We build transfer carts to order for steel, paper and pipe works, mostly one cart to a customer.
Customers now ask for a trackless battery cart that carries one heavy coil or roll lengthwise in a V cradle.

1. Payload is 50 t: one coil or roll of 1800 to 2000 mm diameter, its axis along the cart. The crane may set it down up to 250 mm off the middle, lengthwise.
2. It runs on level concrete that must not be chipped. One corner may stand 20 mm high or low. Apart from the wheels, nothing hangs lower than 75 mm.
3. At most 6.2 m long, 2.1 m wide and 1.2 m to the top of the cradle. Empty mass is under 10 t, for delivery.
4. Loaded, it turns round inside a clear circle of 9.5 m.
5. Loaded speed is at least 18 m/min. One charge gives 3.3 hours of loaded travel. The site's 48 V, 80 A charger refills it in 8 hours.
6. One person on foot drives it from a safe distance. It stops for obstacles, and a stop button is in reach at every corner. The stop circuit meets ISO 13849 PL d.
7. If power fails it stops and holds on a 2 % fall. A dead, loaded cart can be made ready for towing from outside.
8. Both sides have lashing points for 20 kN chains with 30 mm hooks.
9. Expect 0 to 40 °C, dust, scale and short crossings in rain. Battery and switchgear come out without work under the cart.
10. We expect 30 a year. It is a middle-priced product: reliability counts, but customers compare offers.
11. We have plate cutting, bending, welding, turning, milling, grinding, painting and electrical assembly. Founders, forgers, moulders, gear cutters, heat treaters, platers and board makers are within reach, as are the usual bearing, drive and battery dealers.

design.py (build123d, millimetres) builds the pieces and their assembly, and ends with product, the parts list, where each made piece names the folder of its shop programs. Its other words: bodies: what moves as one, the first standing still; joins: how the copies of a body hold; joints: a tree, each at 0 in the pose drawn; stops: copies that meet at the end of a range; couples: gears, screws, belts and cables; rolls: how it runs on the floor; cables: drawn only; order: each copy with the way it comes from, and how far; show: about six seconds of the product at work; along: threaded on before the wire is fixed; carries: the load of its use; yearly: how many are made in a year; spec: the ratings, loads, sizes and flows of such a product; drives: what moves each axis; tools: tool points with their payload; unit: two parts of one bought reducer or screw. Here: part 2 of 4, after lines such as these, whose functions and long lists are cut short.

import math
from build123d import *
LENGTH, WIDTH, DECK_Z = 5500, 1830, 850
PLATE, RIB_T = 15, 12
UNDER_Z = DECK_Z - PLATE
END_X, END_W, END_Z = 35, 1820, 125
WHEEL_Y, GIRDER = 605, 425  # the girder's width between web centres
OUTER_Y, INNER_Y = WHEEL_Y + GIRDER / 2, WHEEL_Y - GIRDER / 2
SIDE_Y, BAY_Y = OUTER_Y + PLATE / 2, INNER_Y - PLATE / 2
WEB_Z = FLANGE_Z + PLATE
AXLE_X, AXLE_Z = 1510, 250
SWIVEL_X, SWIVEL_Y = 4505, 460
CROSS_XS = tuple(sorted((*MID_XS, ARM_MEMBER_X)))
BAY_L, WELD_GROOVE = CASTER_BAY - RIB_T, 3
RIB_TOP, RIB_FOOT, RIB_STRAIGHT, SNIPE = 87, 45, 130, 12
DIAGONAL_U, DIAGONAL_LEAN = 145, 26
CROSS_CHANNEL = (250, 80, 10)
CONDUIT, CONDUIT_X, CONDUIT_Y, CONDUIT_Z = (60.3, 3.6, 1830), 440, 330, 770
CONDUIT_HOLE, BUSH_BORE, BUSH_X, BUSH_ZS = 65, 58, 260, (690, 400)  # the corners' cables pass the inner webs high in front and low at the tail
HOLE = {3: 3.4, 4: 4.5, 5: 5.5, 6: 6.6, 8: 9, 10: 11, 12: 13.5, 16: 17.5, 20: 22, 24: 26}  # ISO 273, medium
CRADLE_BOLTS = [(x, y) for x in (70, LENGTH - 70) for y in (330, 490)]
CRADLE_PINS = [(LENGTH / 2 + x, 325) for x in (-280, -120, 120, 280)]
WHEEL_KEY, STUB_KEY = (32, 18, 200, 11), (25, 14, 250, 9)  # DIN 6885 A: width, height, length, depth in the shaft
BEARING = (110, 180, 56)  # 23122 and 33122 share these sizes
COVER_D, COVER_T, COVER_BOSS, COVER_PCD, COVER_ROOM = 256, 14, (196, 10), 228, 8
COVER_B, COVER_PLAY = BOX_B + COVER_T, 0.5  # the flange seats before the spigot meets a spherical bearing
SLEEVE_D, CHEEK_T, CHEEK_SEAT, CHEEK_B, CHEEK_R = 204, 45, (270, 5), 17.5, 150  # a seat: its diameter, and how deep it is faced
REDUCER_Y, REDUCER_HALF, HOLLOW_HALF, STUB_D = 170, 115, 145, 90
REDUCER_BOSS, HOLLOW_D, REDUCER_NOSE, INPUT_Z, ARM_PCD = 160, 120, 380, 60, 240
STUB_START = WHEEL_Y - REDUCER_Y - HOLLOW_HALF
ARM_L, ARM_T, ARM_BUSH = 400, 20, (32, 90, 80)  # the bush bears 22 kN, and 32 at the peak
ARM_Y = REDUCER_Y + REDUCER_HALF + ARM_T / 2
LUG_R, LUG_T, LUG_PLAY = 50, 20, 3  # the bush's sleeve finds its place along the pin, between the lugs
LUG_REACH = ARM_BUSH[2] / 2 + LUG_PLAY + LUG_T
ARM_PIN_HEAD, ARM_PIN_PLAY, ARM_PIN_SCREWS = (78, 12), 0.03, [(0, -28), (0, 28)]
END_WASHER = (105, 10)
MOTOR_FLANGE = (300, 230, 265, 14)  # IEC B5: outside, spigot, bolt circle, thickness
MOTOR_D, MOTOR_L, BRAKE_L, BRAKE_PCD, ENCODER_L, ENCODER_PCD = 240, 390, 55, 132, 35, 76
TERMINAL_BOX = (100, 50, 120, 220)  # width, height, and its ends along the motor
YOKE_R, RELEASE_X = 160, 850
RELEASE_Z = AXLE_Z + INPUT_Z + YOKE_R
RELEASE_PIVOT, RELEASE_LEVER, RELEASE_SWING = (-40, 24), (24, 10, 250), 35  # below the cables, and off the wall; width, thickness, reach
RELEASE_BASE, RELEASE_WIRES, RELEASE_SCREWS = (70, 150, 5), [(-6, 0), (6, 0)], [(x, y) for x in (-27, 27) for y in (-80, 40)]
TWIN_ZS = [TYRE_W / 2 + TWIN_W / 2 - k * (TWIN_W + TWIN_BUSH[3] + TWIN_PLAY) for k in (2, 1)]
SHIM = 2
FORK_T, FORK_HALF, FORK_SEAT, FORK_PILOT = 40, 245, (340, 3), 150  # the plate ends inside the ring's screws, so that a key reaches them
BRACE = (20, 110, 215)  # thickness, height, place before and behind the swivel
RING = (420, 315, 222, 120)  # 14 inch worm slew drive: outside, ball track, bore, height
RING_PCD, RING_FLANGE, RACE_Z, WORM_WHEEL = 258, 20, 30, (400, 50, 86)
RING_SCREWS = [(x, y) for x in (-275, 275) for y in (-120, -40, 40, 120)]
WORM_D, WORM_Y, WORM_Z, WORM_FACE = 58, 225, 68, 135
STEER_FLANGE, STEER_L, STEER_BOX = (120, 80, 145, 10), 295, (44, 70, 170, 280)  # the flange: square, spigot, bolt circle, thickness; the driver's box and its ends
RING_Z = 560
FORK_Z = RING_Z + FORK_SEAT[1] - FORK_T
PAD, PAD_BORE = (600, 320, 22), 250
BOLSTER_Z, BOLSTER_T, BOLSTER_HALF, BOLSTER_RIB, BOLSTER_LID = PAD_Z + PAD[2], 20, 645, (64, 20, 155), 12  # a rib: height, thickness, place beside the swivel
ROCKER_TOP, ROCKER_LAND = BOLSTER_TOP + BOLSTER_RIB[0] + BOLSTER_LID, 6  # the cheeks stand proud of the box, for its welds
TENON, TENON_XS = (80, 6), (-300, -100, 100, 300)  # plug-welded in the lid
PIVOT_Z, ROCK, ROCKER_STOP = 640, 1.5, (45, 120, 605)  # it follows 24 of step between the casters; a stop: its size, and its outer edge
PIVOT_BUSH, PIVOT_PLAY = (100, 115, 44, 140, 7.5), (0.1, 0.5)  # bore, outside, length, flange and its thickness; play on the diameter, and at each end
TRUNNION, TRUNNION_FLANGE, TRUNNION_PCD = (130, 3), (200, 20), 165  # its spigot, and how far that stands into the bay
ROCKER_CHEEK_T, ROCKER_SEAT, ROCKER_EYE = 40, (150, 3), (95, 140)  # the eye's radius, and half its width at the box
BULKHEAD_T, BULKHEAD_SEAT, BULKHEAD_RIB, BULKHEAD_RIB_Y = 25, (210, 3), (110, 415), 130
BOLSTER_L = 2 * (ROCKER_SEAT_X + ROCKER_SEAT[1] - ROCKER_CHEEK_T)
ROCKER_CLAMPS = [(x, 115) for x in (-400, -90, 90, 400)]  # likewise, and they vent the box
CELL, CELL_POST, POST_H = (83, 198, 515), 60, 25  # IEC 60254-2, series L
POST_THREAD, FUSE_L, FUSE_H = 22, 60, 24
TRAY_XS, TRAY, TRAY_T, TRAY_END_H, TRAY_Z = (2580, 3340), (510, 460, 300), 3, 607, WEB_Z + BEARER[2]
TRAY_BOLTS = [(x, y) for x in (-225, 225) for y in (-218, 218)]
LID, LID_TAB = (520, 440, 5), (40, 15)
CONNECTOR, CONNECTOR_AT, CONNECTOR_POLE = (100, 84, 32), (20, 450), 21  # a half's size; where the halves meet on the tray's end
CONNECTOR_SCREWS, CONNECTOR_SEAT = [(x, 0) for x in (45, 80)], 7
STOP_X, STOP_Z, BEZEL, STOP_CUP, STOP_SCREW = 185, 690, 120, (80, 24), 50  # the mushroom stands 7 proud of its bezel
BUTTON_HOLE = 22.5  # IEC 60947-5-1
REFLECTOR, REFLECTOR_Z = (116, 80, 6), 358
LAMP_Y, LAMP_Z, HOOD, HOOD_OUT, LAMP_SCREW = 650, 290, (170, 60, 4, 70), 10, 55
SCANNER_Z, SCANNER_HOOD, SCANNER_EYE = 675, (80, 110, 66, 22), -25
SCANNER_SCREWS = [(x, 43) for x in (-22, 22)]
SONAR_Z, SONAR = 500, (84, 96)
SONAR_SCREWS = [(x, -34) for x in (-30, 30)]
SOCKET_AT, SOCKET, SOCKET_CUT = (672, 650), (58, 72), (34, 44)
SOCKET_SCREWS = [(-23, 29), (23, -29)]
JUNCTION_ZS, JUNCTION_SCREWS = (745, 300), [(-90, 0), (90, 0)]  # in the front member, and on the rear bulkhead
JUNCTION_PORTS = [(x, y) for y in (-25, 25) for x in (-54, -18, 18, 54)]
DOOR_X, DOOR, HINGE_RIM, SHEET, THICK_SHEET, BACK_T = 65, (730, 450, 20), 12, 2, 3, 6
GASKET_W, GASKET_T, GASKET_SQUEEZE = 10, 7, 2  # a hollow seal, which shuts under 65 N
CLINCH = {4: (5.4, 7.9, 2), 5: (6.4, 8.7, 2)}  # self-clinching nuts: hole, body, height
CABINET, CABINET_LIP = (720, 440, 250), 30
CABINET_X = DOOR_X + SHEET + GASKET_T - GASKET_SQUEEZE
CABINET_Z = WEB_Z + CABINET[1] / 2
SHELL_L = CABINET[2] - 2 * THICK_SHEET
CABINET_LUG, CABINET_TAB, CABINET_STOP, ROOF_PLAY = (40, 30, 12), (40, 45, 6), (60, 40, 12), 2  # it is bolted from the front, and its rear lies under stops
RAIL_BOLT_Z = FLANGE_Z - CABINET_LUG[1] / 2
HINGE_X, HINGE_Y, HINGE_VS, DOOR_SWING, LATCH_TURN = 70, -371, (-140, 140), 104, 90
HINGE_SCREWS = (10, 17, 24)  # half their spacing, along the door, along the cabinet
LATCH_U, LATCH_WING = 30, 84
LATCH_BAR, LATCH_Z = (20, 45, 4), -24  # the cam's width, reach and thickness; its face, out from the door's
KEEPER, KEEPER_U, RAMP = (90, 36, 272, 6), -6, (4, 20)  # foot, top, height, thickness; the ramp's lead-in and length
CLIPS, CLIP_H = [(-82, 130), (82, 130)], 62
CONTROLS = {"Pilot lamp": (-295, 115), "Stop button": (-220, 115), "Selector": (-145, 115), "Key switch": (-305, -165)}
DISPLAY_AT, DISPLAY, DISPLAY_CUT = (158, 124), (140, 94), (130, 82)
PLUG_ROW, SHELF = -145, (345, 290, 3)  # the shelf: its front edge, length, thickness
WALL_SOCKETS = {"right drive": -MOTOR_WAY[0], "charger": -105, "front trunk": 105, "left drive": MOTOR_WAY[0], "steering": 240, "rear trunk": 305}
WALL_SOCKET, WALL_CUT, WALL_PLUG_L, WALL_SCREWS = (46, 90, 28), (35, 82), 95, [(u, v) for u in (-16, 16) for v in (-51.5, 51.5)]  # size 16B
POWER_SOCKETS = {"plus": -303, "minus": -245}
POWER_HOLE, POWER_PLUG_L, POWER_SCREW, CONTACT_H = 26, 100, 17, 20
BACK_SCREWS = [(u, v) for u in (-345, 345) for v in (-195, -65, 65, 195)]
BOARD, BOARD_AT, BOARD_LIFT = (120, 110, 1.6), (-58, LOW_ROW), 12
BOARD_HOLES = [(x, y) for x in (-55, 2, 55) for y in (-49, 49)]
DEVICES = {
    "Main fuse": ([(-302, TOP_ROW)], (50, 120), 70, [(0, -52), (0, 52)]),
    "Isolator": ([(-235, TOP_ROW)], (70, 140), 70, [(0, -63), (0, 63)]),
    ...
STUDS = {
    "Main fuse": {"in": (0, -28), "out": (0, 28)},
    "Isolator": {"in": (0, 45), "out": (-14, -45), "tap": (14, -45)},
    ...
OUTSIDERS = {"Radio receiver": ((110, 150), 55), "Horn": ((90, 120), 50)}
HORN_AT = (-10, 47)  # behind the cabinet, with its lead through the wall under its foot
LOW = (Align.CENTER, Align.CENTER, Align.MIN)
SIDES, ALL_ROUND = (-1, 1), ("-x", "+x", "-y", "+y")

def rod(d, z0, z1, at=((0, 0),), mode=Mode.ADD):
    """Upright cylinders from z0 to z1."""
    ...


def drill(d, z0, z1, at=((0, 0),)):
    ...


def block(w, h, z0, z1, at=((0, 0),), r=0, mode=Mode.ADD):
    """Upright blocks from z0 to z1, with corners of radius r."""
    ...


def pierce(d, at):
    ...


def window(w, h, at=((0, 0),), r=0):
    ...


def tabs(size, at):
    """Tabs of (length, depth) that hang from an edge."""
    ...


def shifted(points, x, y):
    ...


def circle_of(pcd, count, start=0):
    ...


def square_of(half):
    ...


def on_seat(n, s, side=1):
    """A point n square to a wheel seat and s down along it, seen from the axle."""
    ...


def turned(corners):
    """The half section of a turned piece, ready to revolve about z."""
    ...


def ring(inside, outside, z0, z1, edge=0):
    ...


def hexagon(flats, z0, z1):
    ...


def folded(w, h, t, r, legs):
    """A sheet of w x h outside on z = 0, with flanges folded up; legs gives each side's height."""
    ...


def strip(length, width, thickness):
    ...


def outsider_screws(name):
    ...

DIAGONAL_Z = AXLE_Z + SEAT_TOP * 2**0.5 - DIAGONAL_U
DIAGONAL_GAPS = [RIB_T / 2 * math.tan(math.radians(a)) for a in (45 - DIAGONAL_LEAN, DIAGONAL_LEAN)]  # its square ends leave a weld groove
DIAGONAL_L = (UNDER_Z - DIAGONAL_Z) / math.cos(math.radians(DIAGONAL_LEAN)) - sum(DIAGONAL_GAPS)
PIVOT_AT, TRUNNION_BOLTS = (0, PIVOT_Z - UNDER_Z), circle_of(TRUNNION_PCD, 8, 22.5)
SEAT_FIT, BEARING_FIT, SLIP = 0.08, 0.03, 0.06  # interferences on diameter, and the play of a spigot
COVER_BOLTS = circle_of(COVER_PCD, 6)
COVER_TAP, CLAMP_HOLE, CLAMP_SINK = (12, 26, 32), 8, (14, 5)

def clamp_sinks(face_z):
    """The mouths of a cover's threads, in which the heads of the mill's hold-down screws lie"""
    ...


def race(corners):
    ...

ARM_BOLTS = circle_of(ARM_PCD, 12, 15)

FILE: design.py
MOTOR_BOLTS = circle_of(MOTOR_FLANGE[2], 4, 45)
BRAKE_BOLTS = circle_of(BRAKE_PCD, 3, 30)
ENCODER_BOLTS = circle_of(ENCODER_PCD, 2)
INPUT_PLANE = Plane((-REDUCER_NOSE, INPUT_Z, 0), (0, 0, 1), (-1, 0, 0))


def make_reducer_case():
    outside, spigot, _, thickness = MOTOR_FLANGE
    with BuildPart() as nose:
        rod(outside, -thickness - 4, 0)
        rod(190, -130, 0)
        drill(spigot, -5, 0)
        drill(12, -thickness - 4, 0, MOTOR_BOLTS)
    with BuildPart() as case:
        block(480, 470, -110, 110, [(-55, 70)], 70)
        block(60, 24, -REDUCER_HALF + 3, REDUCER_HALF - 3, [(-190, 305), (80, 305)])  # its feet
        rod(ARM_PCD + 40, -REDUCER_HALF, REDUCER_HALF)
        rod(REDUCER_BOSS, 5 - HOLLOW_HALF, HOLLOW_HALF - 5)
        add(INPUT_PLANE * nose.part)
        block(450, 444, -85, 85, [(-55, 70)], 55, Mode.SUBTRACT)
        with Locations(INPUT_PLANE):
            Cylinder(60.1 / 2, 2 * 130, mode=Mode.SUBTRACT)
        drill(HOLLOW_D + 0.1, -HOLLOW_HALF, HOLLOW_HALF)
        drill(16, REDUCER_HALF - 26, REDUCER_HALF, ARM_BOLTS)
        drill(16, -REDUCER_HALF, 26 - REDUCER_HALF, ARM_BOLTS)
    return case.part


def make_reducer_output():
    with BuildPart() as shaft:
        rod(HOLLOW_D, -HOLLOW_HALF, HOLLOW_HALF)
        rod(HOLLOW_D + 20, -84.9, 84.9)
        rod(300, -60, 60)
        drill(STUB_D, -HOLLOW_HALF, HOLLOW_HALF)
        block(STUB_D + 2 * 5.4, STUB_KEY[0], -HOLLOW_HALF, HOLLOW_HALF, mode=Mode.SUBTRACT)  # two keyways
    return shaft.part


def make_reducer_input():
    with BuildPart() as shaft:
        revolve(turned([(0, -235), (34, -235), (48, -185), (40, -185), (40, -115), (70, -115), (70, -100.1), (60, -100.1), (60, -8), (0, -8)]), Axis.Z)
        drill(38, -84, -8)
        block(22.3, 10, -84, -8, [(11.15, 0)], mode=Mode.SUBTRACT)
    return shaft.part


def make_motor_stator():
    outside, spigot, _, thickness = MOTOR_FLANGE
    width, height, start, end = TERMINAL_BOX
    with BuildPart() as stator:
        revolve(turned([(40.1, -4), (spigot - 0.04, -4, 1), (spigot - 0.04, 0), (outside, 0), (outside, thickness, 2), (220, thickness), (220, 40), (MOTOR_D, 40),
                        (MOTOR_D, MOTOR_L, 4), (40.1, MOTOR_L), (40.1, 360), (200, 360), (200, 275), (171, 275), (171, 40), (40.1, 40)]), Axis.Z)
        block(width, height + 20, start, end, [(0, MOTOR_D / 2 + height / 2 - 10)], 4)
        drill(HOLE[12], 0, thickness, MOTOR_BOLTS)
        drill(6, MOTOR_L - 16, MOTOR_L, BRAKE_BOLTS)
    return stator.part


def make_motor_rotor():
    tail = MOTOR_L + BRAKE_L
    with BuildPart() as rotor:
        revolve(turned([(0, -80), (38, -80, 1), (38, -4), (40, -4), (40, 40.1), (50, 40.1), (50, 55), (170, 55), (170, 265), (50, 265), (50, 285), (110, 285),
                        (110, 348), (50, 348), (50, 359.9), (40, 359.9), (40, MOTOR_L), (20, MOTOR_L), (20, tail), (10, tail), (10, tail + 25, 0.5), (0, tail + 25)]), Axis.Z)
        block(8, 10, -76, -10, [(18, 0)])  # its keys
        block(6, 6, MOTOR_L + 2, MOTOR_L + 24, [(9.5, 0)])
    return rotor.part


YOKE_Z = (40, 48)


def make_brake_body():
    with BuildPart() as brake:
        revolve(turned([(44, 0), (150, 0), (150, BRAKE_L, 2), (44, BRAKE_L), (44, 17), (118, 17), (118, 7), (44, 7)]), Axis.Z)
        for z0, z1 in (YOKE_Z, (2, 8)):  # its release lever, and the bracket on which the Bowden cable's sheath stands
            block(20, YOKE_R - 60, z0, z1, [(0, YOKE_R / 2 + 42)], 4)
        drill(8, 2, 8, [(0, YOKE_R)])
        drill(HOLE[6], 0, BRAKE_L, BRAKE_BOLTS)
        drill(4, BRAKE_L - 12, BRAKE_L, ENCODER_BOLTS)
    return brake.part


def make_brake_disc():
    with BuildPart() as disc:
        rod(36, 2, 26)
        rod(115, 7.05, 16.95)
        drill(20, 2, 26)
        block(12.8, 6, 2, 26, [(6.4, 0)], mode=Mode.SUBTRACT)
    return disc.part


def make_encoder_housing():
    with BuildPart() as housing:
        block(90, 30, 0, 3, r=8)
        rod(58, 0, ENCODER_L)
        drill(24.2, 0, 28)
        drill(46, 10, 18)
        drill(HOLE[4], 0, 3, ENCODER_BOLTS)
    return housing.part


def make_encoder_disc():
    return race([(10, 0), (24, 0), (24, 13), (44, 13), (44, 15), (24, 15), (24, 24), (10, 24)])


def make_torque_arm():
    eye, hub = 68, 150
    lean = math.asin((hub - eye) / ARM_L)
    out, up = math.cos(lean), math.sin(lean)
    with BuildPart() as arm:
        with BuildSketch():
            Circle(hub)
            with Locations((0, ARM_L)):
                Circle(eye)
            Polygon((hub * out, hub * up), (eye * out, ARM_L + eye * up), (-eye * out, ARM_L + eye * up), (-hub * out, hub * up), align=None)
            pierce(REDUCER_BOSS + 0.5, [(0, 0)])
            pierce(ARM_BUSH[1], [(0, ARM_L)])
            pierce(HOLE[16], ARM_BOLTS)
        extrude(amount=ARM_T)
    return arm.part


def make_arm_bush():
    bore, outside, length = ARM_BUSH
    half = [(bore, length / 2, 1), (50, length / 2), (50, length / 2 - 2), (outside + 0.08, length / 2 - 2, 1)]
    return race(half + [(d, -z, *edge) for d, z, *edge in half[::-1]])


ARM_PIN_L = 2 * LUG_REACH + 4
ARM_PIN_OUTLINE = [(0, -ARM_PIN_L), (ARM_BUSH[0] - ARM_PIN_PLAY, -ARM_PIN_L, 2), (ARM_BUSH[0] - ARM_PIN_PLAY, 0), (ARM_PIN_HEAD[0], 0), (*ARM_PIN_HEAD, 1),
                   (0, ARM_PIN_HEAD[1])]


def make_arm_pin():  # plain and ground, with its head screwed to the inboard lug; at the peak it presses 25 MPa on the lugs and bends to 170
    with BuildPart() as pin:
        revolve(turned(ARM_PIN_OUTLINE), Axis.Z)
        drill(HOLE[8], 0, ARM_PIN_HEAD[1], ARM_PIN_SCREWS)
    return pin.part


def make_release_base():
    (pivot, lift), (width, thickness, _), (w, h, foot) = RELEASE_PIVOT, RELEASE_LEVER, RELEASE_BASE
    with BuildPart() as base:
        block(w, h, 0, foot, [(0, pivot / 2)], 6)
        block(6, 30, 0, lift + 13, [(s * (width / 2 + 3.2), pivot) for s in SIDES], 2)
        block(width, 12, 0, lift - thickness / 2, [(0, 30)], 2)  # the lever rests on this
        with Locations(Plane.YZ * Pos(pivot, lift)):
            Cylinder(5, width + 2)
        drill(8, 0, foot, RELEASE_WIRES)
        drill(HOLE[5], 0, foot, RELEASE_SCREWS)
    return base.part


def make_release_lever():  # its heel meets the base at the end of its swing
    (pivot, lift), (width, thickness, reach), swing = RELEASE_PIVOT, RELEASE_LEVER, math.radians(RELEASE_SWING)
    heel = (lift - RELEASE_BASE[2] - thickness / 2 * math.cos(swing)) / math.sin(swing)
    with BuildPart() as lever:
        block(width, reach + heel - 20, lift - thickness / 2, lift + thickness / 2, [(0, pivot + (reach - heel) / 2 - 10)])
        with Locations(Plane.XZ * Pos(0, lift, -pivot - reach)):
            Cylinder(14, 110, align=LOW)  # its grip
        drill(8, lift - 15, lift + 15, [(0, pivot + reach - 12)])  # for the pull line
        with Locations(Plane.YZ * Pos(pivot, lift)):
            Cylinder(11, width)
            Cylinder(5.05, width, mode=Mode.SUBTRACT)
    return lever.part


WASHER_OUTLINE = [(HOLE[16], 0), (END_WASHER[0], 0), (*END_WASHER, 1), (HOLE[16], END_WASHER[1])]


def make_end_washer():
    return race(WASHER_OUTLINE)


# ------------------------------------------------------------------ rocker
BOLSTER_RIB_YS = [s * SWIVEL_Y + k * BOLSTER_RIB[2] for s in SIDES for k in SIDES]


def make_bolster():
    """The floor of the rocker's box."""
    with BuildPart() as plate:
        with BuildSketch():
            Rectangle(BOLSTER_L, 2 * BOLSTER_HALF)
            pierce(HOLE[20], [p for s in SIDES for p in shifted(RING_SCREWS, 0, s * SWIVEL_Y)])  # the pads' taps run out here
        extrude(amount=BOLSTER_T)
    return plate.part


def make_bolster_rib():
    """It stands on the bolster beside a slew drive, with its tenons in the lid."""
    with BuildPart() as plate:
        with BuildSketch() as outline:
            Rectangle(BOLSTER_L, BOLSTER_RIB[0], align=(Align.CENTER, Align.MIN))
            chamfer(outline.vertices().group_by(Axis.Y)[0], SNIPE)
            tabs(TENON, [(x, BOLSTER_RIB[0] + TENON[1]) for x in TENON_XS])
        extrude(amount=BOLSTER_RIB[1])
    return plate.part


def make_bolster_lid():
    with BuildPart() as plate:
        with BuildSketch():
            Rectangle(BOLSTER_L, 2 * BOLSTER_HALF)
            window(TENON[0] + 4, BOLSTER_RIB[1] + 3, [(x, y) for x in TENON_XS for y in BOLSTER_RIB_YS])
        extrude(amount=BOLSTER_LID)
    return plate.part


def make_caster_pad():
    with BuildPart() as pad:
        with BuildSketch():
            RectangleRounded(*PAD[:2], 10)
            pierce(PAD_BORE, [(0, 0)])
            pierce(20, RING_SCREWS)
        extrude(amount=PAD[2])
    return pad.part


def tangent(radius, x, y, way):
    """Where a line from (x, y) touches a circle about the origin."""
    turn = math.atan2(y, x) + way * math.acos(radius / math.hypot(x, y))
    return radius * math.cos(turn), radius * math.sin(turn)


def make_rocker_cheek():
    """About the pivot. Both are faced and bored for their bushes in line, in the welded rocker."""
    (radius, half), low, top = ROCKER_EYE, BOLSTER_Z - ROCKER_LAND - PIVOT_Z, ROCKER_TOP + ROCKER_LAND - PIVOT_Z
    with BuildPart() as cheek:
        with BuildSketch() as outline:
            Circle(radius)
            Polygon(tangent(radius, half, low, -1), (half, low), (BOLSTER_HALF, low), (BOLSTER_HALF, top), (-BOLSTER_HALF, top), (-BOLSTER_HALF, low), (-half, low),
                    tangent(radius, -half, low, 1), align=None)
            fillet(outline.vertices().filter_by(lambda v: abs(abs(v.X) - half) < 0.01), 25)
            pierce(PIVOT_BUSH[1], [(0, 0)])
            pierce(CLAMP_HOLE, ROCKER_CLAMPS)
        extrude(amount=ROCKER_CHEEK_T)
        drill(ROCKER_SEAT[0], ROCKER_CHEEK_T - ROCKER_SEAT[1], ROCKER_CHEEK_T)
    return cheek.part


def flanged_bush(bore, outside, length, flange, thickness):
    """Its flange stands on z = 0; the bore is the one it has once pressed in."""
    tight = outside + 0.08
    return race([(bore, thickness - length, 1), (tight, thickness - length, 1), (tight, 0), (flange, 0), (flange, thickness), (bore, thickness, 1)])


def make_pivot_bush():  # it bears 28 MPa
    return flanged_bush(*PIVOT_BUSH)


TRUNNION_SHOULDER = BULKHEAD_SEAT[1] - BULKHEAD_T - TRUNNION[1]
TRUNNION_END, JOURNAL_D = TRUNNION_SHOULDER - PIVOT_BUSH[2], PIVOT_BUSH[0] - PIVOT_PLAY[0]
TRUNNION_OUTLINE = [(0, TRUNNION_END), (JOURNAL_D, TRUNNION_END, 2), (JOURNAL_D, TRUNNION_SHOULDER), (TRUNNION[0] - SLIP, TRUNNION_SHOULDER, 1), (TRUNNION[0] - SLIP, 0),
                    (TRUNNION_FLANGE[0], 0), (*TRUNNION_FLANGE, 1), (0, TRUNNION_FLANGE[1])]


def make_trunnion():  # its spigot bears the 121 kN, and its shoulder the rocker's thrust
    with BuildPart() as pin:
        revolve(turned(TRUNNION_OUTLINE), Axis.Z)
        drill(HOLE[16], 0, TRUNNION_FLANGE[1], TRUNNION_BOLTS)
    return pin.part


# ------------------------------------------------------------------ steered casters
RING_BOLTS = circle_of(RING_PCD, 20, 9)
STEER_BOLTS = circle_of(STEER_FLANGE[2], 4, 45)
WORM_ENDS = [Plane((k * WORM_FACE, WORM_Y, WORM_Z), (0, -1, 0), (k, 0, 0)) for k in (1, -1)]  # the housing takes its motor at either end


def make_fork_plate():  # the slew drive's seat and pilot are milled in the welded fork
    with BuildPart() as plate:
        with BuildSketch():
            RectangleRounded(2 * FORK_HALF, 2 * FORK_HALF, 25)
            pierce(FORK_PILOT, [(0, 0)])
            pierce(HOLE[16], RING_BOLTS)
        extrude(amount=FORK_T)
        drill(FORK_SEAT[0], FORK_T - FORK_SEAT[1], FORK_T)
    return plate.part


def make_fork_cheek():
    """About the axle, which lies under the swivel axis. The sleeve's seat is faced in the welded fork, in one holding with its bore."""
    top, half = FORK_Z - AXLE_Z, FORK_HALF - 15
    heel, seat = top - BRACE[1] - 10, CHEEK_T - CHEEK_SEAT[1]
    with BuildPart() as cheek:
        with BuildSketch():
            Circle(CHEEK_R)
            Polygon(tangent(CHEEK_R, half, heel, -1), (half, heel), (half, top), (-half, top), (-half, heel), tangent(CHEEK_R, -half, heel, 1), align=None)
            pierce(SLEEVE_D, [(0, 0)])
            pierce(12, COVER_BOLTS)
        extrude(amount=CHEEK_T)
        drill(CHEEK_SEAT[0], seat, CHEEK_T)
        add(clamp_sinks(seat), mode=Mode.SUBTRACT)
    return cheek.part


CHEEK_Y = GIRDER / 2 - COVER_PLAY + CHEEK_B - SHIM + CHEEK_SEAT[1] - CHEEK_T


def make_fork_brace():
    return strip(2 * CHEEK_Y, BRACE[1], BRACE[0])


def make_sleeve_shim():  # a pack of shims between sleeve and cover, chosen to leave the bearings 0.05 of end play
    with BuildPart() as shim:
        revolve(ring(BEARING[1] + 1, COVER_D, 0, SHIM), Axis.Z)
        drill(HOLE[12], 0, SHIM, COVER_BOLTS)
    return shim.part


def make_slewing_outer():  # the slew drive's housing
    outside, track, _, height = RING
    wheel, low, high = WORM_WHEEL
    with BuildPart() as barrel:
        rod(96, -WORM_FACE, 0)
        block(STEER_FLANGE[0], STEER_FLANGE[0], -16, 0, r=8)
    with BuildPart() as worm_room:
        rod(45.1, -WORM_FACE, 0)
        rod(WORM_D + 2, -WORM_FACE, 45.1 - WORM_FACE)
        rod(STEER_FLANGE[1], -5, 0)
        rod(8, -20, 0, STEER_BOLTS)
    with BuildPart() as housing:
        rod(outside, 10, height)
        block(*PAD[:2], height - RING_FLANGE, height, r=10)
        revolve(ring(RING[2], PAD_BORE - 0.1, height, height + 6, 1), Axis.Z)
        add([end * barrel.part for end in WORM_ENDS])
        drill(track + 2, 0, height - 14)
        drill(wheel + 2, low - 2, high + 2)
        with Locations((0, 0, RACE_Z)):
            Torus(track / 2, 12.55, mode=Mode.SUBTRACT)
        add([end * worm_room.part for end in WORM_ENDS], mode=Mode.SUBTRACT)
        drill(HOLE[20], height - RING_FLANGE, height, RING_SCREWS)
    return housing.part


def make_slewing_inner():  # the output ring with its worm wheel and the envelope of its balls
    _, track, bore, height = RING
    (wheel, low, high), hub, pilot, top = WORM_WHEEL, track - 2, FORK_PILOT - SLIP, height - RING_FLANGE
    with BuildPart() as inner:
        revolve(turned([(120, -8), (pilot, -8, 1), (pilot, 0), (hub, 0, 1), (hub, low), (wheel, low), (wheel, high), (hub, high), (hub, top), (bore, top),
                        (bore, 12), (120, 12)]), Axis.Z)
        with Locations((0, 0, RACE_Z)):
            Torus(track / 2, 12.5)
        with Locations((0, 0, WORM_Z)):
            Torus(WORM_Y, WORM_D / 2 + 0.2, mode=Mode.SUBTRACT)
        drill(16, 0, 36, RING_BOLTS)
    return inner.part


def make_steering_worm():
    with BuildPart() as worm:
        rod(45, 5 - 2 * WORM_FACE, -8)
        hexagon(24, -20 - 2 * WORM_FACE, -WORM_FACE)  # for a spanner, when its motor is off
        rod(WORM_D, -WORM_FACE - 45, 45 - WORM_FACE)
        drill(25, -60, -8)
        block(15.8, 8, -60, -8, [(7.9, 0)], mode=Mode.SUBTRACT)
    return worm.part


def make_steering_motor():  # gearhead, motor, and the box of its driver and encoder
    square, spigot, _, thickness = STEER_FLANGE
    with BuildPart() as case:
        revolve(turned([(30.1, -4), (spigot - 0.04, -4, 1), (spigot - 0.04, 0), (115, 0), (115, 130, 2), (108, 130), (108, STEER_L, 3), (0, STEER_L), (0, 61),
                        (30.1, 61), (30.1, 40.1), (52, 40.1), (52, 19.9), (30.1, 19.9)]), Axis.Z)
        block(square, square, 0, thickness, r=8)
        block(*STEER_BOX, [(STEER_BOX[1], 0)], 4)
        hexagon(13, STEER_L, STEER_L + 18)
        drill(30.1, 0, thickness)
        drill(HOLE[8], 0, thickness, STEER_BOLTS)
    return case.part


def make_steering_shaft():
    with BuildPart() as shaft:
        revolve(turned([(0, -56), (25.02, -56, 1), (25.02, -5), (30, -5), (30, 20), (50, 20), (50, 40), (30, 40), (30, 60), (0, 60)]), Axis.Z)
        block(7, 8, -52, -12, [(12, 0)])  # its key
    return shaft.part


# ------------------------------------------------------------------ battery
TRAY_END_Y = CELL[1] + 1
TRAY_FOLD = (*TRAY[:2], TRAY_T, TRAY_T, {"-x": TRAY[2], "+x": TRAY[2]})


def make_tray_shell():
    with BuildPart() as shell:
        add(folded(*TRAY_FOLD))
        drill(HOLE[10], 0, TRAY_T, TRAY_BOLTS)
    return shell.part


def make_tray_end():
    half, wall = TRAY[0] / 2 - TRAY_T, TRAY[2] - TRAY_T
    with BuildPart() as end:
        with BuildSketch() as outline:
            Polygon((-half, 0), (half, 0), (half, wall), (100, TRAY_END_H), (-100, TRAY_END_H), (-half, wall), align=None)
            chamfer(outline.vertices().group_by(Axis.Y)[0], TRAY_T)
            tabs(LID_TAB, [(0, TRAY_END_H + LID_TAB[1])])
            pierce(36, [(0, TRAY_END_H - 38)])  # for the crane's hook
            pierce(5, shifted(CONNECTOR_SCREWS, CONNECTOR_AT[0], CONNECTOR_AT[1] - TRAY_T))
        extrude(amount=TRAY_T)
    return end.part


def make_tray_lid():  # it keeps rain, scale and tools off the posts; the cells vent under its edges
    with BuildPart() as lid:
        with BuildSketch():
            RectangleRounded(*LID[:2], 10)
            window(LID_TAB[0] + 2, TRAY_T + 3, [(0, s * (TRAY_END_Y + TRAY_T / 2)) for s in SIDES])
        extrude(amount=LID[2])
    return lid.part


def make_battery_socket():
    length, width, height = CONNECTOR
    with BuildPart() as socket:
        block(length, width, 0, height, [(length / 2, 0)], 3)
        block(30, width - 12, 5, height - 5, [(15, 0)], mode=Mode.SUBTRACT)
        drill(HOLE[5], 0, height, CONNECTOR_SCREWS)
        drill(11, CONNECTOR_SEAT, height, CONNECTOR_SCREWS)
    return socket.part


def make_battery_plug():
    length, width, height = CONNECTOR
    with BuildPart() as plug:
        block(length, width, 0, height, [(-length / 2, 0)], 3)
        block(28, width - 12, 5, height - 5, [(14, 0)])
    return plug.part


def make_cell():
    w, length, height = CELL
    with BuildPart() as cell:
        block(w, length, 0, height, r=4)
        rod(24, height, height + POST_H, [(0, s * CELL_POST) for s in SIDES])
        drill(10, height + POST_H - POST_THREAD, height + POST_H, [(0, s * CELL_POST) for s in SIDES])
        rod(34, height, height + 16)
    return cell.part


def make_battery_fuse():
    with BuildPart() as fuse:
        block(36, FUSE_L, 0, FUSE_H, [(0, FUSE_L / 2 - 18)], 4)
        rod(10, 4 - POST_THREAD, 0)
    return fuse.part


# ------------------------------------------------------------------ cabinet
WALL_AT, POWER_AT = [[(u, PLUG_ROW) for u in sockets.values()] for sockets in (WALL_SOCKETS, POWER_SOCKETS)]
SOCKET_FIXINGS = [p for places, screws in ((WALL_AT, WALL_SCREWS), (POWER_AT, square_of(POWER_SCREW))) for place in places for p in shifted(screws, *place)]
HINGE_SCREW_VS = [v + s * HINGE_SCREWS[0] for v in HINGE_VS for s in SIDES]
SHELL_FOLD = (CABINET[0], SHELL_L, SHEET, SHEET, dict.fromkeys(("-x", "+x"), CABINET[1] - THICK_SHEET))
SHELL_SCREWS = [(HINGE_X + HINGE_SCREWS[2] - CABINET_X - CABINET[2] / 2, CABINET[1] / 2 - v) for v in HINGE_SCREW_VS]


def make_cabinet_shell():
    """Roof and both sides; y runs to the rear, z down from the roof."""
    with BuildPart() as shell:
        add(folded(*SHELL_FOLD))
        with Locations(*[Plane.YZ.offset(-CABINET[0] / 2) * Pos(y, z) for y, z in SHELL_SCREWS]):
            Cylinder(CLINCH[4][0] / 2, SHEET, align=LOW, mode=Mode.SUBTRACT)
    return shell.part


def make_cabinet_floor():
    return strip(SHELL_L, CABINET[0], THICK_SHEET)


def make_cabinet_tab():  # it hangs from the floor in front of a rail, welded at its front and ends
    with BuildPart() as tab:
        add(strip(*CABINET_TAB))
        drill(HOLE[6], 0, CABINET_TAB[2], [(0, RAIL_BOLT_Z - WEB_Z + CABINET_TAB[1] / 2)])
    return tab.part


def cabinet_frame(sill):
    with BuildPart() as frame:
        with BuildSketch():
            RectangleRounded(*CABINET[:2], 2 * SHEET)
            window(CABINET[0] - 2 * CABINET_LIP, CABINET[1] - 2 * sill, r=6)
        extrude(amount=THICK_SHEET)
    return frame.part


def make_front_frame():
    return cabinet_frame(CABINET_LIP)


def make_rear_frame():
    with BuildPart() as frame:
        add(cabinet_frame(CABINET_LIP / 2))
        drill(CLINCH[5][0], 0, THICK_SHEET, BACK_SCREWS)
    return frame.part


DEVICE_SCREWS = [p for places, _, _, screws in DEVICES.values() for at in places for p in shifted(screws, *at)]
HORN_SCREWS = shifted(outsider_screws("Horn"), *HORN_AT)


def make_back_plate():  # it carries the switchgear and cools the controllers
    with BuildPart() as plate:
        with BuildSketch():
            RectangleRounded(*CABINET[:2], 2 * SHEET)
            window(*WALL_CUT, WALL_AT, 3)
            pierce(POWER_HOLE, POWER_AT)
            pierce(10, [HORN_AT])
            pierce(HOLE[5], BACK_SCREWS)
            pierce(4, DEVICE_SCREWS + HORN_SCREWS + SOCKET_FIXINGS)
            pierce(3, shifted(BOARD_HOLES, *BOARD_AT))
        extrude(amount=BACK_T)
    return plate.part


DOOR_FOLD = (*DOOR[:2], SHEET, SHEET, {**dict.fromkeys(ALL_ROUND, DOOR[2]), "-x": HINGE_RIM})
DOOR_HOLES = [(-u, v) for u, v in CONTROLS.values()] + [(-LATCH_U, 0)]
DOOR_SCREWS = [(HINGE_Y + HINGE_SCREWS[1], v) for v in HINGE_SCREW_VS]


def make_door():
    """Seen from inside: its rim is folded up."""
    with BuildPart() as door:
        add(folded(*DOOR_FOLD))
        drill(BUTTON_HOLE, 0, SHEET, DOOR_HOLES)
        block(*DISPLAY_CUT, 0, SHEET, [(-DISPLAY_AT[0], DISPLAY_AT[1])], 2, Mode.SUBTRACT)
        drill(CLINCH[4][0], 0, SHEET, DOOR_SCREWS)
        drill(HOLE[4], 0, SHEET, [(-u, v) for u, v in CLIPS])
    return door.part


def make_door_gasket():
    w, h = CABINET[0] - 36, CABINET[1] - 36
    with BuildPart() as gasket:
        block(w + GASKET_W, h + GASKET_W, 0, GASKET_T, r=20 + GASKET_W / 2)
        block(w - GASKET_W, h - GASKET_W, 0, GASKET_T, r=20 - GASKET_W / 2, mode=Mode.SUBTRACT)
        fillet(gasket.edges().group_by(Axis.Z)[-1], 4.5)
    return gasket.part


def make_cable_clip():
    with BuildPart() as clip:
        rod(12, 0, CLIP_H - 14)
        with Locations(Plane.YZ * Pos(0, CLIP_H)):
            Cylinder(16, 10)
            Cylinder(13, 10, mode=Mode.SUBTRACT)
        drill(4, 0, 10)
    return clip.part


HINGE_GAP = -HINGE_Y - CABINET[0] / 2


def make_hinge_leaf():
    """The cabinet's half, about the pin: x to the rear, y toward the cabinet."""
    with BuildPart() as leaf:
        rod(10, -18, -8.2)
        rod(10, 8.2, 18)
        rod(5, -18, 18)
        for z in (-18, 8.2):
            block(12, 6, z, z + 9.8, [(6, 0)])
        block(6, HINGE_GAP + 3, -18, 18, [(13, (HINGE_GAP - 3) / 2)])
        block(22, 4, -18, 18, [(21, HINGE_GAP - 2)])
        with Locations(*[Plane.XZ * Pos(HINGE_SCREWS[2], s * HINGE_SCREWS[0]) for s in SIDES]):
            Cylinder(HOLE[4] / 2, 4 * HINGE_GAP, mode=Mode.SUBTRACT)
    return leaf.part


def make_hinge_flap():
    face = DOOR_X - HINGE_X
    with BuildPart() as flap:
        rod(10, -8, 8)
        block(8, 12, -8, 8, [(face + 1, 0)])
        block(3, 18, -18, 18, [(face - 1.5, 15)])
        drill(5.25, -8, 8)
        with Locations(*[Plane((face - 3, HINGE_SCREWS[1], s * HINGE_SCREWS[0]), z_dir=(-1, 0, 0)) for s in SIDES]):  # flush heads pass the inner web
            CounterSinkHole(HOLE[4] / 2, 4.5, 3, counter_sink_angle=90)
    return flap.part


BAR_Z = LATCH_Z - LATCH_BAR[2]


def make_latch_housing():
    with BuildPart() as housing:
        block(26, LATCH_WING + 4, 0, 4, r=12)
        rod(22, LATCH_Z + 0.2, 0)
        drill(12.1, LATCH_Z, 4)
        with BuildSketch(Plane.XY.offset(2)):  # a quadrant that ends the handle's turn
            Circle(10)
            with Locations((-2, 2)):
                Rectangle(12, 12, align=(Align.MIN, Align.MAX), mode=Mode.INTERSECT)
        extrude(amount=2, mode=Mode.SUBTRACT)
    return housing.part


def make_latch_handle():
    with BuildPart() as handle:
        rod(12, LATCH_Z, 4.1)
        rod(22, 4.1, 10)
        block(12, LATCH_WING, 6, 16, r=5)
        block(9, 4, 2.1, 4.1, [(4.5, 0)])
        block(8, 8, BAR_Z + 0.2, LATCH_Z)
        drill(5, BAR_Z, LATCH_Z + 10)
    return handle.part


def make_latch_nut():
    with BuildPart() as nut:
        hexagon(27, 0, 4)
        drill(22, 0, 4)
    return nut.part


def make_latch_bar():  # a short cam
    width, reach, thickness = LATCH_BAR
    with BuildPart() as bar:
        with BuildSketch():
            with Locations((width / 4 - reach / 2, 0)):
                SlotOverall(reach + width / 2, width)
            window(8.2, 8.2)
        extrude(amount=thickness)
    return bar.part

KEEPER_X, KEEPER_Z = CABINET_X + THICK_SHEET, WEB_Z + THICK_SHEET


def make_bar_keeper():  # the cam swings down its ramp and draws the door onto the gasket with 1 N m at the handle
    foot, top, height, thickness = KEEPER
    face, level, half = DOOR_X - LATCH_Z - KEEPER_X, CABINET_Z - KEEPER_Z, LATCH_BAR[0] / 2
    back, lead = face + LATCH_BAR[2] + 4, face - RAMP[0]
    with BuildPart() as keeper:
        with BuildSketch():
            Polygon((0, 0), (foot, 0), (top, height), (0, height), align=None)
            Polygon((face, level - half - 2), (back, level - half - 2), (back, level + 42), (lead, level + 42), (lead, level + half / 2 + RAMP[1]),
                    (face, level + half / 2), align=None, mode=Mode.SUBTRACT)
        extrude(amount=thickness)
    return keeper.part


def control(head):
    """A 22 mm panel device: its head stands on z = 0, its threaded barrel points down."""
    with BuildPart() as device:
        revolve(turned([(0, -14), (22, -14), (22, 0), (30, 0), (30, 5, 1), *head]), Axis.Z)
    return device.part


def make_stop_button():
    return control([(20, 5), (20, 18), (40, 18), (40, 25, 2), (22, 30), (0, 31)])


def make_pilot_lamp():
    return control([(26, 5), (26, 12, 2), (12, 15), (0, 15)])


def make_selector():
    with BuildPart() as switch:
        add(control([(24, 5), (24, 12, 1), (0, 12)]))
        block(7, 30, 12, 26, r=3)
    return switch.part


def make_key_switch():
    with BuildPart() as switch:
        add(control([(22, 5), (22, 12, 1), (0, 12)]))
        block(2, 9, 6, 12, mode=Mode.SUBTRACT)
    return switch.part


BLOCK_L = 42


def make_contact_block():
    with BuildPart() as contacts:
        rod(30, 0, 14)
        block(30, 36, 14, BLOCK_L, r=2)
        drill(22, 0, 14)
    return contacts.part


def make_legend_plate():
    with BuildPart() as legend:
        block(28, 18, 0, 1.5, r=1)
    return legend.part


DISPLAY_L = 34


def make_display():
    with BuildPart() as display:
        block(*DISPLAY, 0, 5, r=4)
        block(DISPLAY_CUT[0] - 0.4, DISPLAY_CUT[1] - 0.4, -DISPLAY_L, 0, r=2)
        block(96, 56, 3.5, 5, mode=Mode.SUBTRACT)
        block(DISPLAY_CUT[0] + 1, 20, -SHEET - 3, -SHEET)  # its spring clips
    return display.part


def make_screen():
    return strip(96, 56, 1)


def make_wall_socket():  # its insert reaches through the back plate
    w, h, height = WALL_SOCKET
    with BuildPart() as socket:
        block(w, h + 23, 0, 4, r=4)
        block(w, h, 0, height, r=5)
        block(WALL_CUT[0] - 1, WALL_CUT[1] - 2, -BACK_T - CONTACT_H, 0, r=3)
        block(3, 40, height - 16, height + 14, [(s * (w / 2 + 1.5), 0) for s in SIDES])  # its locking lever
        block(w - 10, h - 10, height - 16, height, r=3, mode=Mode.SUBTRACT)
        drill(HOLE[4], 0, 4, WALL_SCREWS)
    return socket.part


def make_wall_plug():
    w, h, height = WALL_SOCKET
    with BuildPart() as plug:
        block(w, h, height, WALL_PLUG_L - 20, r=5)
        block(w, h - 34, height, WALL_PLUG_L, r=12)
        block(w - 10, h - 10, height - 15, height, r=3)
    return plug.part


def make_power_socket():
    with BuildPart() as socket:
        block(2 * POWER_SCREW + 12, 2 * POWER_SCREW + 12, 0, 4, r=5)
        rod(POWER_HOLE - 1, -BACK_T - CONTACT_H, 30)
        rod(POWER_HOLE + 2, 18, 22)  # the plug locks behind this collar
        drill(14, 6, 30)
        drill(HOLE[4], 0, 4, square_of(POWER_SCREW))
    return socket.part


def make_power_plug():
    barrel, collar = POWER_HOLE - 1, POWER_HOLE + 2
    return race([(0, 8), (14, 8, 1), (14, 30), (barrel, 30), (barrel, 22), (collar, 22), (collar, 18), (barrel, 18), (barrel, 12), (36, 12, 1), (36, POWER_PLUG_L - 25),
                 (28, POWER_PLUG_L), (0, POWER_PLUG_L)])


def device(name, body):
    """Switchgear on its base plate, with a body of (w, h, height) and its shrouded terminals."""
    _, base, reach, screws = DEVICES[name]
    with BuildPart() as unit:
        block(*base, 0, 3, r=3)
        block(*body[:2], 0, body[2], r=4)
        rod(8, body[2], reach, STUDS[name].values())
        drill(HOLE[4], 0, 3, screws)
    return unit.part


def make_main_fuse():
    with BuildPart() as fuse:
        add(device("Main fuse", (44, 84, 45)))
        block(22, 30, 45, 56, r=2)
    return fuse.part


def make_isolator():  # its handle stands on a long shaft, in front of all studs and cables
    with BuildPart() as switch:
        add(device("Isolator", (66, 112, 50)))
        rod(16, 50, DEVICES["Isolator"][2], STUDS["Isolator"].values())
        rod(28, 50, 62)
        rod(12, 62, 160)
        block(60, 14, 160, 180, r=6)
    return switch.part


def make_contactor():
    with BuildPart() as contactor:
        add(device("Contactor", (72, 84, 52)))
        rod(30, 52, 64)
    return contactor.part


def make_steering_fuses():
    return device("Steering fuses", (66, 84, 52))


def make_negative_bar():
    return device("Negative bar", (26, 130, 45))


def make_branch_fuses():
    return device("Branch fuses", (56, 84, 52))


def make_precharge_relay():
    return device("Precharge relay", (36, 84, 48))


def make_precharge_resistor():
    return device("Precharge resistor", (28, 84, 26))


def make_converter():
    return device("Converter", (110, 82, 48))


def make_terminal_strip():
    with BuildPart() as terminals:
        add(device("Terminal strip", (54, 114, 38)))
        block(54, 1, 30, 38, [(0, 12 * k + 6) for k in range(-4, 4)], mode=Mode.SUBTRACT)
    return terminals.part


def make_motor_controller():
    with BuildPart() as controller:
        add(device("Motor controller", (146, 116, 52)))
        block(4, 50, 52, 60, [(10 * k, 0) for k in range(-3, 4)])
    return controller.part


def make_safety_controller():
    return device("Safety controller", (96, 88, 62))


def outsider(name):
    (w, h), height = OUTSIDERS[name]
    with BuildPart() as unit:
        block(w / 2, h, 0, 3, r=3)
        block(w, h - 30, 0, height, r=8)
        drill(HOLE[4], 0, 3, outsider_screws(name))
    return unit.part


def make_radio_receiver():
    return outsider("Radio receiver")


AERIAL_STUD = RIB_T + 8


def make_aerial():
    return race([(0, -AERIAL_STUD), (12, -AERIAL_STUD, 1), (12, 0), (56, 0), (54, 14, 3), (0, 16)])


def make_horn():
    with BuildPart() as horn:
        add(outsider("Horn"))
        revolve(turned([(40, 50), (50, 50), (76, 85), (70, 85)]), Axis.Z)
    return horn.part


def make_relay_board():
    with BuildPart() as board:
        block(*BOARD[:2], 0, BOARD[2])
        drill(3.2, 0, BOARD[2], BOARD_HOLES)
    return board.part


def make_board_spacer():
    with BuildPart() as spacer:
        hexagon(5.5, 0, BOARD_LIFT)
        rod(3, 1 - BACK_T, 0)
        drill(3, BOARD_LIFT - 7, BOARD_LIFT)
    return spacer.part


# ------------------------------------------------------------------ fittings
def make_stop_bezel():
    with BuildPart() as bezel:
        with BuildSketch():
            RectangleRounded(BEZEL, BEZEL, 4)
            window(STOP_CUP[0] - 2 * SHEET, STOP_CUP[0] - 2 * SHEET, r=2)
            pierce(HOLE[5], square_of(STOP_SCREW))
        extrude(amount=SHEET)
    return bezel.part


CUP_FOLD = (STOP_CUP[0], STOP_CUP[0], SHEET, SHEET, dict.fromkeys(ALL_ROUND, STOP_CUP[1]))


def make_stop_cup():
    with BuildPart() as cup:
        add(folded(*CUP_FOLD))
        drill(BUTTON_HOLE, 0, SHEET)
    return cup.part


SCANNER_BOLTS = [(x, SCANNER_EYE) for x in (-20, 20)]
HOOD_FOLD = (*SCANNER_HOOD[:2], SHEET, SHEET, {"-x": SCANNER_HOOD[3], "+x": SCANNER_HOOD[3], "+y": SCANNER_HOOD[2]})


def make_scanner_hood():
    with BuildPart() as hood:
        add(folded(*HOOD_FOLD))
        drill(HOLE[5], 0, SHEET, SCANNER_SCREWS)
        drill(HOLE[4], 0, SHEET, SCANNER_BOLTS)
        drill(12, 0, SHEET, [(0, SCANNER_EYE)])
    return hood.part


def make_scanner_base():
    with BuildPart() as base:
        block(60, 42, 0, 60, [(0, -32)], 5)
        drill(4, 0, 9, SCANNER_BOLTS)
    return base.part


def make_scanner_head():
    return race([(0, 0), (50, 0), (54, 38), (54, 46, 2), (0, 46)])


LAMP_L = 38


def make_lamp():
    with BuildPart() as lamp:
        block(152, 46, 0, LAMP_L, r=6)
        block(142, 36, LAMP_L - 3, LAMP_L, r=3, mode=Mode.SUBTRACT)
        drill(5, 0, 12, [(s * LAMP_SCREW, 0) for s in SIDES])
    return lamp.part


def make_lamp_lens():
    with BuildPart() as lens:
        block(142, 36, 0, 3, r=3)
    return lens.part


def make_reflector():
    with BuildPart() as reflector:
        block(*REFLECTOR[:2], 0, REFLECTOR[2], r=12)
        chamfer(reflector.edges().group_by(Axis.Z)[-1], 3)
    return reflector.part


def make_sonar_base():
    with BuildPart() as base:
        block(*SONAR, 0, 4, r=3)
        drill(HOLE[5], 0, 4, SONAR_SCREWS)
    return base.part


def make_sonar_face():
    with BuildPart() as face:
        block(SONAR[0], 64, 0, 6, [(0, SONAR[1] / 2 - 32)], 3)
        drill(26, 5, 6, [(s * 18, SONAR[1] / 2 - 36) for s in SIDES])
    return face.part


SOCKET_L, SOCKET_POLES = 50, [(-8, 0), (8, 0)]


def make_charging_socket():
    with BuildPart() as socket:
        block(*SOCKET, 0, 4, r=4)
        block(SOCKET_CUT[0] - 1, SOCKET_CUT[1] - 1, -SOCKET_L, 0, r=3)
        drill(10, -20, 4, shifted(SOCKET_POLES, 0, 8))
        drill(HOLE[4], 0, 4, SOCKET_SCREWS)
    return socket.part


def make_socket_catch():
    with BuildPart() as catch:
        block(34, 20, 0, 6, [(0, -24)], 3)
    return catch.part


JUNCTION_L = 70


def make_junction_box():
    with BuildPart() as box:
        block(196, 30, 0, 3, r=4)
        block(160, 120, 0, JUNCTION_L - 15, r=8)
        rod(22, 0, JUNCTION_L, JUNCTION_PORTS)
        drill(HOLE[5], 0, 3, JUNCTION_SCREWS)
    return box.part


def rubber_bush(hole, bore):
    depth, collar = PLATE + 2, round(hole) + 10
    return race([(bore, -depth), (hole + 0.4, -depth, 1), (hole + 0.4, 0), (collar, 0), (collar, 3, 1), (bore, 3, 1)])


def make_cable_bush():
    return rubber_bush(CONDUIT_HOLE, BUSH_BORE)


def make_conduit_bush():
    return rubber_bush(CONDUIT[0] - 2 * CONDUIT[1], BUSH_BORE - 10)


REMOTE = (120, 220, 22, 78)
STICKS, TOGGLES, POD_H = [(15, -55), (15, 55)], [(-40, y) for y in (-22, 0, 22)], 22
REMOTE_STOP = Plane((REMOTE[0] / 2 + 2, 0, 50), z_dir=(1, 0, 0))


def make_remote_base():
    with BuildPart() as base:
        block(REMOTE[0] + 8, REMOTE[1] + 8, 0, REMOTE[2], r=24)
    return base.part


def make_remote_case():
    with BuildPart() as case:
        with BuildSketch(Plane.XY.offset(REMOTE[2])):
            RectangleRounded(*REMOTE[:2], 20)
        extrude(amount=REMOTE[3] - REMOTE[2], taper=8)
        block(26, 70, REMOTE[2], REMOTE[3] + POD_H, TOGGLES[1:2], 8)
        with Locations(REMOTE_STOP):
            Cylinder(15, 15, align=(Align.CENTER, Align.CENTER, Align.MAX))
    return case.part


def make_remote_stick():
    return race([(0, 0), (50, 0), (50, 6), (38, 12), (40, 16), (24, 24), (20, 26), (24, 44, 3), (0, 44)])


def make_remote_toggle():
    return race([(0, 0), (11, 0), (11, 4, 1), (3.5, 4), (5, 18, 1), (0, 18)])


def make_remote_stop():
    return race([(0, 0), (18, 0), (18, 10), (32, 10), (32, 17, 2), (16, 21), (0, 22)])


def make_remote_guard():
    top, half = REMOTE[3] + 58, REMOTE[1] / 2 - 18
    with BuildPart() as guard:
        with BuildLine() as path:
            FilletPolyline((-30, -half, REMOTE[3]), (-30, -half, top), (70, -half, top - 20), (70, half, top - 20), (-30, half, top), (-30, half, REMOTE[3]), radius=18)
        with BuildSketch(Plane((-30, -half, REMOTE[3]))):
            Circle(3)
        sweep(path=path.line)
    return guard.part


def make_remote_belt():
    edge = -REMOTE[0] / 2 - 4
    with BuildPart() as belt:
        with BuildSketch():
            with BuildLine():
                FilletPolyline((edge - 1.5, -80), (edge - 1.5, 60), (edge - 20, 150), (edge - 75, 110), (edge - 45, -20), (edge - 125, 45), radius=12)
            trace(line_width=3)
        extrude(amount=20)
        with BuildSketch(Plane.YZ.offset(edge - 3)):  # its shoulder strap
            with BuildLine():
                FilletPolyline((-10, 12), (40, 100), (130, 32), radius=20)
            trace(line_width=16)
        extrude(amount=3)
    return belt.part


# ------------------------------------------------------------------ standard fasteners
HEXES = {6: (10, 4, 5.2), 10: (16, 6.4, 8.4), 12: (18, 7.5, 10.8), 16: (24, 10, 14.8), 24: (36, 15, 21.5)}  # flats, head, nut
WASHERS = {5: (5.3, 10, 1), 16: (17, 30, 3), 24: (25, 44, 4)}
CAPS = {4: (7, 3), 6: (10, 5), 8: (13, 6), 12: (18, 10), 20: (30, 17)}
DOMES = {3: (5.7, 1.65, 2), 4: (7.6, 2.2, 2.5), 5: (9.5, 2.75, 3)}


def make_fastener(name):
    """A bolt, screw, nut or washer by its ISO name."""
    standard, size = name.split(" M")
    d, length = [*map(int, size.split("x")), 0][:2]
    if standard == "ISO7089":
        return race([(WASHERS[d][0], 0), (WASHERS[d][1], 0), WASHERS[d][1:], WASHERS[d][::2]])
    if standard == "CLINCH":
        hole, body, height = CLINCH[d]
        return race([(d, -0.9), (hole, -0.9), (hole, 0), (body, 0), (body, height), (d, height)])
    shank = [(0, -length), (d, -length, 0.5)]
    with BuildPart() as part:
        if standard == "ISO4032":
            hexagon(HEXES[d][0], 0, HEXES[d][2])
            drill(d, 0, 2 * d)
        elif standard == "ISO4017":
            revolve(turned([*shank, (d, 0), (0, 0)]), Axis.Z)
            hexagon(HEXES[d][0], 0, HEXES[d][1])
        else:
            if standard == "ISO4762":
                head, top, key = [(d, 0), (CAPS[d][0], 0), (CAPS[d][0], d, d / 12)], d, CAPS[d][1]
            elif standard == "ISO7380":
                across, top, key = DOMES[d]
                head = [(d, 0), (across, 0), (across, top / 5), (0.8 * across, 0.7 * top), (across / 2, top)]
            else:
                head, top, key = [(d, -0.62 * d), (2.24 * d, 0)], 0, 5 * d / 8
            revolve(turned([*shank, *head, (0, top)]), Axis.Z)
            with BuildSketch(Plane.XY.offset(top)):
                RegularPolygon(key / 2, 6, major_radius=False)
            extrude(amount=-0.4 * d, mode=Mode.SUBTRACT)
    return part.part


# Bolts are 8.8; whatever goes into a tapped hole or a plain nut is set with medium thread-locker.
FASTENERS = {
    "Cradle bolt": "ISO4017 M16x45", "Cradle washer": "ISO7089 M16", "Cradle nut": "ISO4032 M16", "Pin bolt": "ISO4017 M16x35",
    "Box bolt": "ISO4017 M24x90", "Box washer": "ISO7089 M24", "Box nut": "ISO4032 M24",
    "Cover bolt": "ISO4017 M12x35", "Sleeve bolt": "ISO4017 M12x70", "Arm bolt": "ISO4017 M16x40", "End bolt": "ISO4017 M16x45",
    "Arm screw": "ISO4762 M8x25", "Trunnion bolt": "ISO4017 M16x40", "Motor screw": "ISO4762 M12x30", "Brake screw": "ISO4762 M6x65",
    "Encoder screw": "ISO4762 M4x10", "Ring screw": "ISO4762 M20x40", "Fork bolt": "ISO4017 M16x70", "Tray bolt": "ISO4017 M10x16",
    "Hatch screw": "ISO10642 M8x25", "Rail bolt": "ISO4017 M6x16", "Back screw": "ISO7380 M5x12", "Device screw": "ISO7380 M4x8",
    "Entry screw": "ISO7380 M4x10", "Hinge screw": "ISO10642 M4x8", "Leaf screw": "ISO7380 M4x8", "Board screw": "ISO7380 M3x6",
    "Latch screw": "ISO7380 M5x10", "Latch washer": "ISO7089 M5", "Fitting screw": "ISO7380 M5x12", "Scanner screw": "ISO7380 M4x8",
    "Socket screw": "ISO7380 M4x12", "Inside screw": "ISO7380 M5x12", "Hinge nut": "CLINCH M4", "Shell nut": "CLINCH M4", "Back nut": "CLINCH M5",
    "Steering screw": "ISO4762 M8x25", "Connector screw": "ISO7380 M5x10", "Clip screw": "ISO7380 M4x8",
    "Service screw": "ISO7380 M5x12", "Release screw": "ISO7380 M5x16",
}


# ------------------------------------------------------------------ where every copy stands; left comes before right
def at(origin, x=(1, 0, 0), z=(0, 0, 1)):
    return Plane(origin, x, z).location


def across(x, y=0, z=0, t=RIB_T):
    """A plate that stands across the cart, centred on x."""
    return at((x - t / 2, y, z), (0, 1, 0), (1, 0, 0))


def along(x, y, z, t):
    """A plate that stands along the cart, centred on y."""
    return at((x, y + t / 2, z), (1, 0, 0), (0, -1, 0))


def on_end(way, inset, y, z):
    """On the front (-1) or rear (1) wall, looking out."""
    return at((LENGTH / 2 + way * (LENGTH / 2 - inset), y, z), (0, way, 0), (way, 0, 0))


def on_side(side, x, y, z):
    return at((x, side * y, z), (-side, 0, 0), (0, side, 0))


def on_bay(way, reach, z):
    """At the front (-1) or rear (1) end of the casters' bay, looking out of it."""
    return at((SWIVEL_X + way * reach, 0, z), (0, way, 0), (way, 0, 0))


def spots(frame, points, z=0, flip=False):
    return [frame * Pos(x, y, z) * Rot(180 * flip, 0, 0) for x, y in points]


def on_all(frames, points, z=0, flip=False):
    return [place for frame in frames for place in spots(frame, points, z, flip)]


def on_seats(n, down, way):
    """On both legs of all four wheel seats; x runs along the cart's width."""
    return [at((AXLE_X + on_seat(n, down, k)[0], s * y, AXLE_Z + on_seat(n, down)[1]), (0, way * k, 0), (way * k, 0, way))
            for s in SIDES for y in (OUTER_Y, INNER_Y) for k in SIDES]


def diagonal(side, k):
    way = Vector(k * math.sin(math.radians(DIAGONAL_LEAN)), 0, math.cos(math.radians(DIAGONAL_LEAN)))
    middle = Vector(AXLE_X + k * DIAGONAL_U, side * (SIDE_Y + RIB_FOOT / 2), DIAGONAL_Z) + way * (DIAGONAL_GAPS[0] + DIAGONAL_L / 2)
    return at(middle, way, way.cross(Vector(0, 1, 0))) * Pos(0, 0, -RIB_T / 2)


WEDGES = [Pos(LENGTH / 2, 0, DECK_Z) * Rot(0, 0, turn) for turn in (180, 0)]
CRADLE_BOLT_AT = [(x, s * y) for s in SIDES for x, y in CRADLE_BOLTS]
CRADLE_PIN_AT = [(x, s * y) for s in SIDES for x, y in CRADLE_PINS]
HUBS = [on_side(s, AXLE_X, WHEEL_Y, AXLE_Z) for s in SIDES] + [on_side(s, SWIVEL_X, SWIVEL_Y, AXLE_Z) for s in SIDES]
KEYED = [hub * Rot(0, 0, 90) for hub in HUBS]
BEARINGS = [hub * Rot(0, turn, 0) * Pos(0, 0, GIRDER / 2) for hub in HUBS for turn in (0, 180)]  # outboard, then inboard
HOUSINGS = BEARINGS[:4] + [bearing * Pos(0, 0, -COVER_PLAY) for bearing in BEARINGS[4:]]  # a caster's covers are shimmed up to its cups
SLEEVES = [cover * Pos(0, 0, -SHIM) for cover in HOUSINGS[4:]]
CASTER_AXLES = [frame * Rot(180, 0, 0) for frame in KEYED[2:]]
TWINS = [axle * Pos(0, 0, z) for axle in CASTER_AXLES for z in TWIN_ZS]  # keyed, then loose
BLIND = [HOUSINGS[0], HOUSINGS[2], *HOUSINGS[4:]]
THROUGH = [BEARINGS[1], BEARINGS[3]]
REDUCERS = [along(AXLE_X, s * REDUCER_Y, AXLE_Z, 0) for s in SIDES]
MOTORS = [frame * INPUT_PLANE.location for frame in REDUCERS]
BRAKES = [motor * Pos(0, 0, MOTOR_L) for motor in MOTORS]
ENCODERS = [brake * Pos(0, 0, BRAKE_L) for brake in BRAKES]
STUB_ENDS = [frame * Pos(0, 0, -STUB_START - 2 * HOLLOW_HALF) * Rot(180, 0, 0) for frame in KEYED[:2]]
EYES = [on_side(s, AXLE_X, ARM_Y, AXLE_Z + ARM_L) for s in SIDES]
LUG_Y = LUG_REACH - LUG_T / 2
ARM_PINS = on_all(EYES, [(0, 0)], -LUG_REACH, flip=True)
RELEASE = on_side(1, RELEASE_X, SIDE_Y, RELEASE_Z)
BULKHEADS = [on_bay(k, BAY_L / 2, UNDER_Z) for k in SIDES]
TRUNNIONS = on_all(BULKHEADS, [PIVOT_AT], BULKHEAD_T - BULKHEAD_SEAT[1])
SWIVELS = [Pos(SWIVEL_X, s * SWIVEL_Y, 0) for s in SIDES]
SLEWS = [swivel * Pos(0, 0, RING_Z) * Rot(0, 0, turn) for swivel, turn in zip(SWIVELS, (0, 180))]  # both worms lie inboard
WORMS = [slew * end.location for slew, end in zip(SLEWS, WORM_ENDS)]
TRAYS = [Pos(x, 0, TRAY_Z) for x in TRAY_XS]
CONNECTORS = [tray * at((CONNECTOR_AT[0], TRAY_END_Y + TRAY_T, CONNECTOR_AT[1]), (1, 0, 0), (0, 1, 0)) for tray in TRAYS]
HATCHES = [Pos(x, 0, UNDER_Z) for x in TRAY_XS]
HOODS = [on_end(w, END_X - HOOD_OUT + HOOD[3], s * LAMP_Y, LAMP_Z) for w in SIDES for s in SIDES]
SCANNERS = [on_end(w, END_X, 0, SCANNER_Z) for w in SIDES]
STOPS = [on_side(s, x, SIDE_Y, STOP_Z) for x in (STOP_X, LENGTH - STOP_X) for s in SIDES]
SONARS = [on_side(s, LENGTH / 2, SIDE_Y, SONAR_Z) for s in SIDES]
CHARGER = on_end(-1, END_X, *SOCKET_AT)
JUNCTIONS = [on_end(-1, CROSS_XS[0] + CROSS_CHANNEL[1] / 2 - CROSS_CHANNEL[2], 0, JUNCTION_ZS[0]), on_bay(1, BAY_L / 2 + BULKHEAD_T, JUNCTION_ZS[1])]
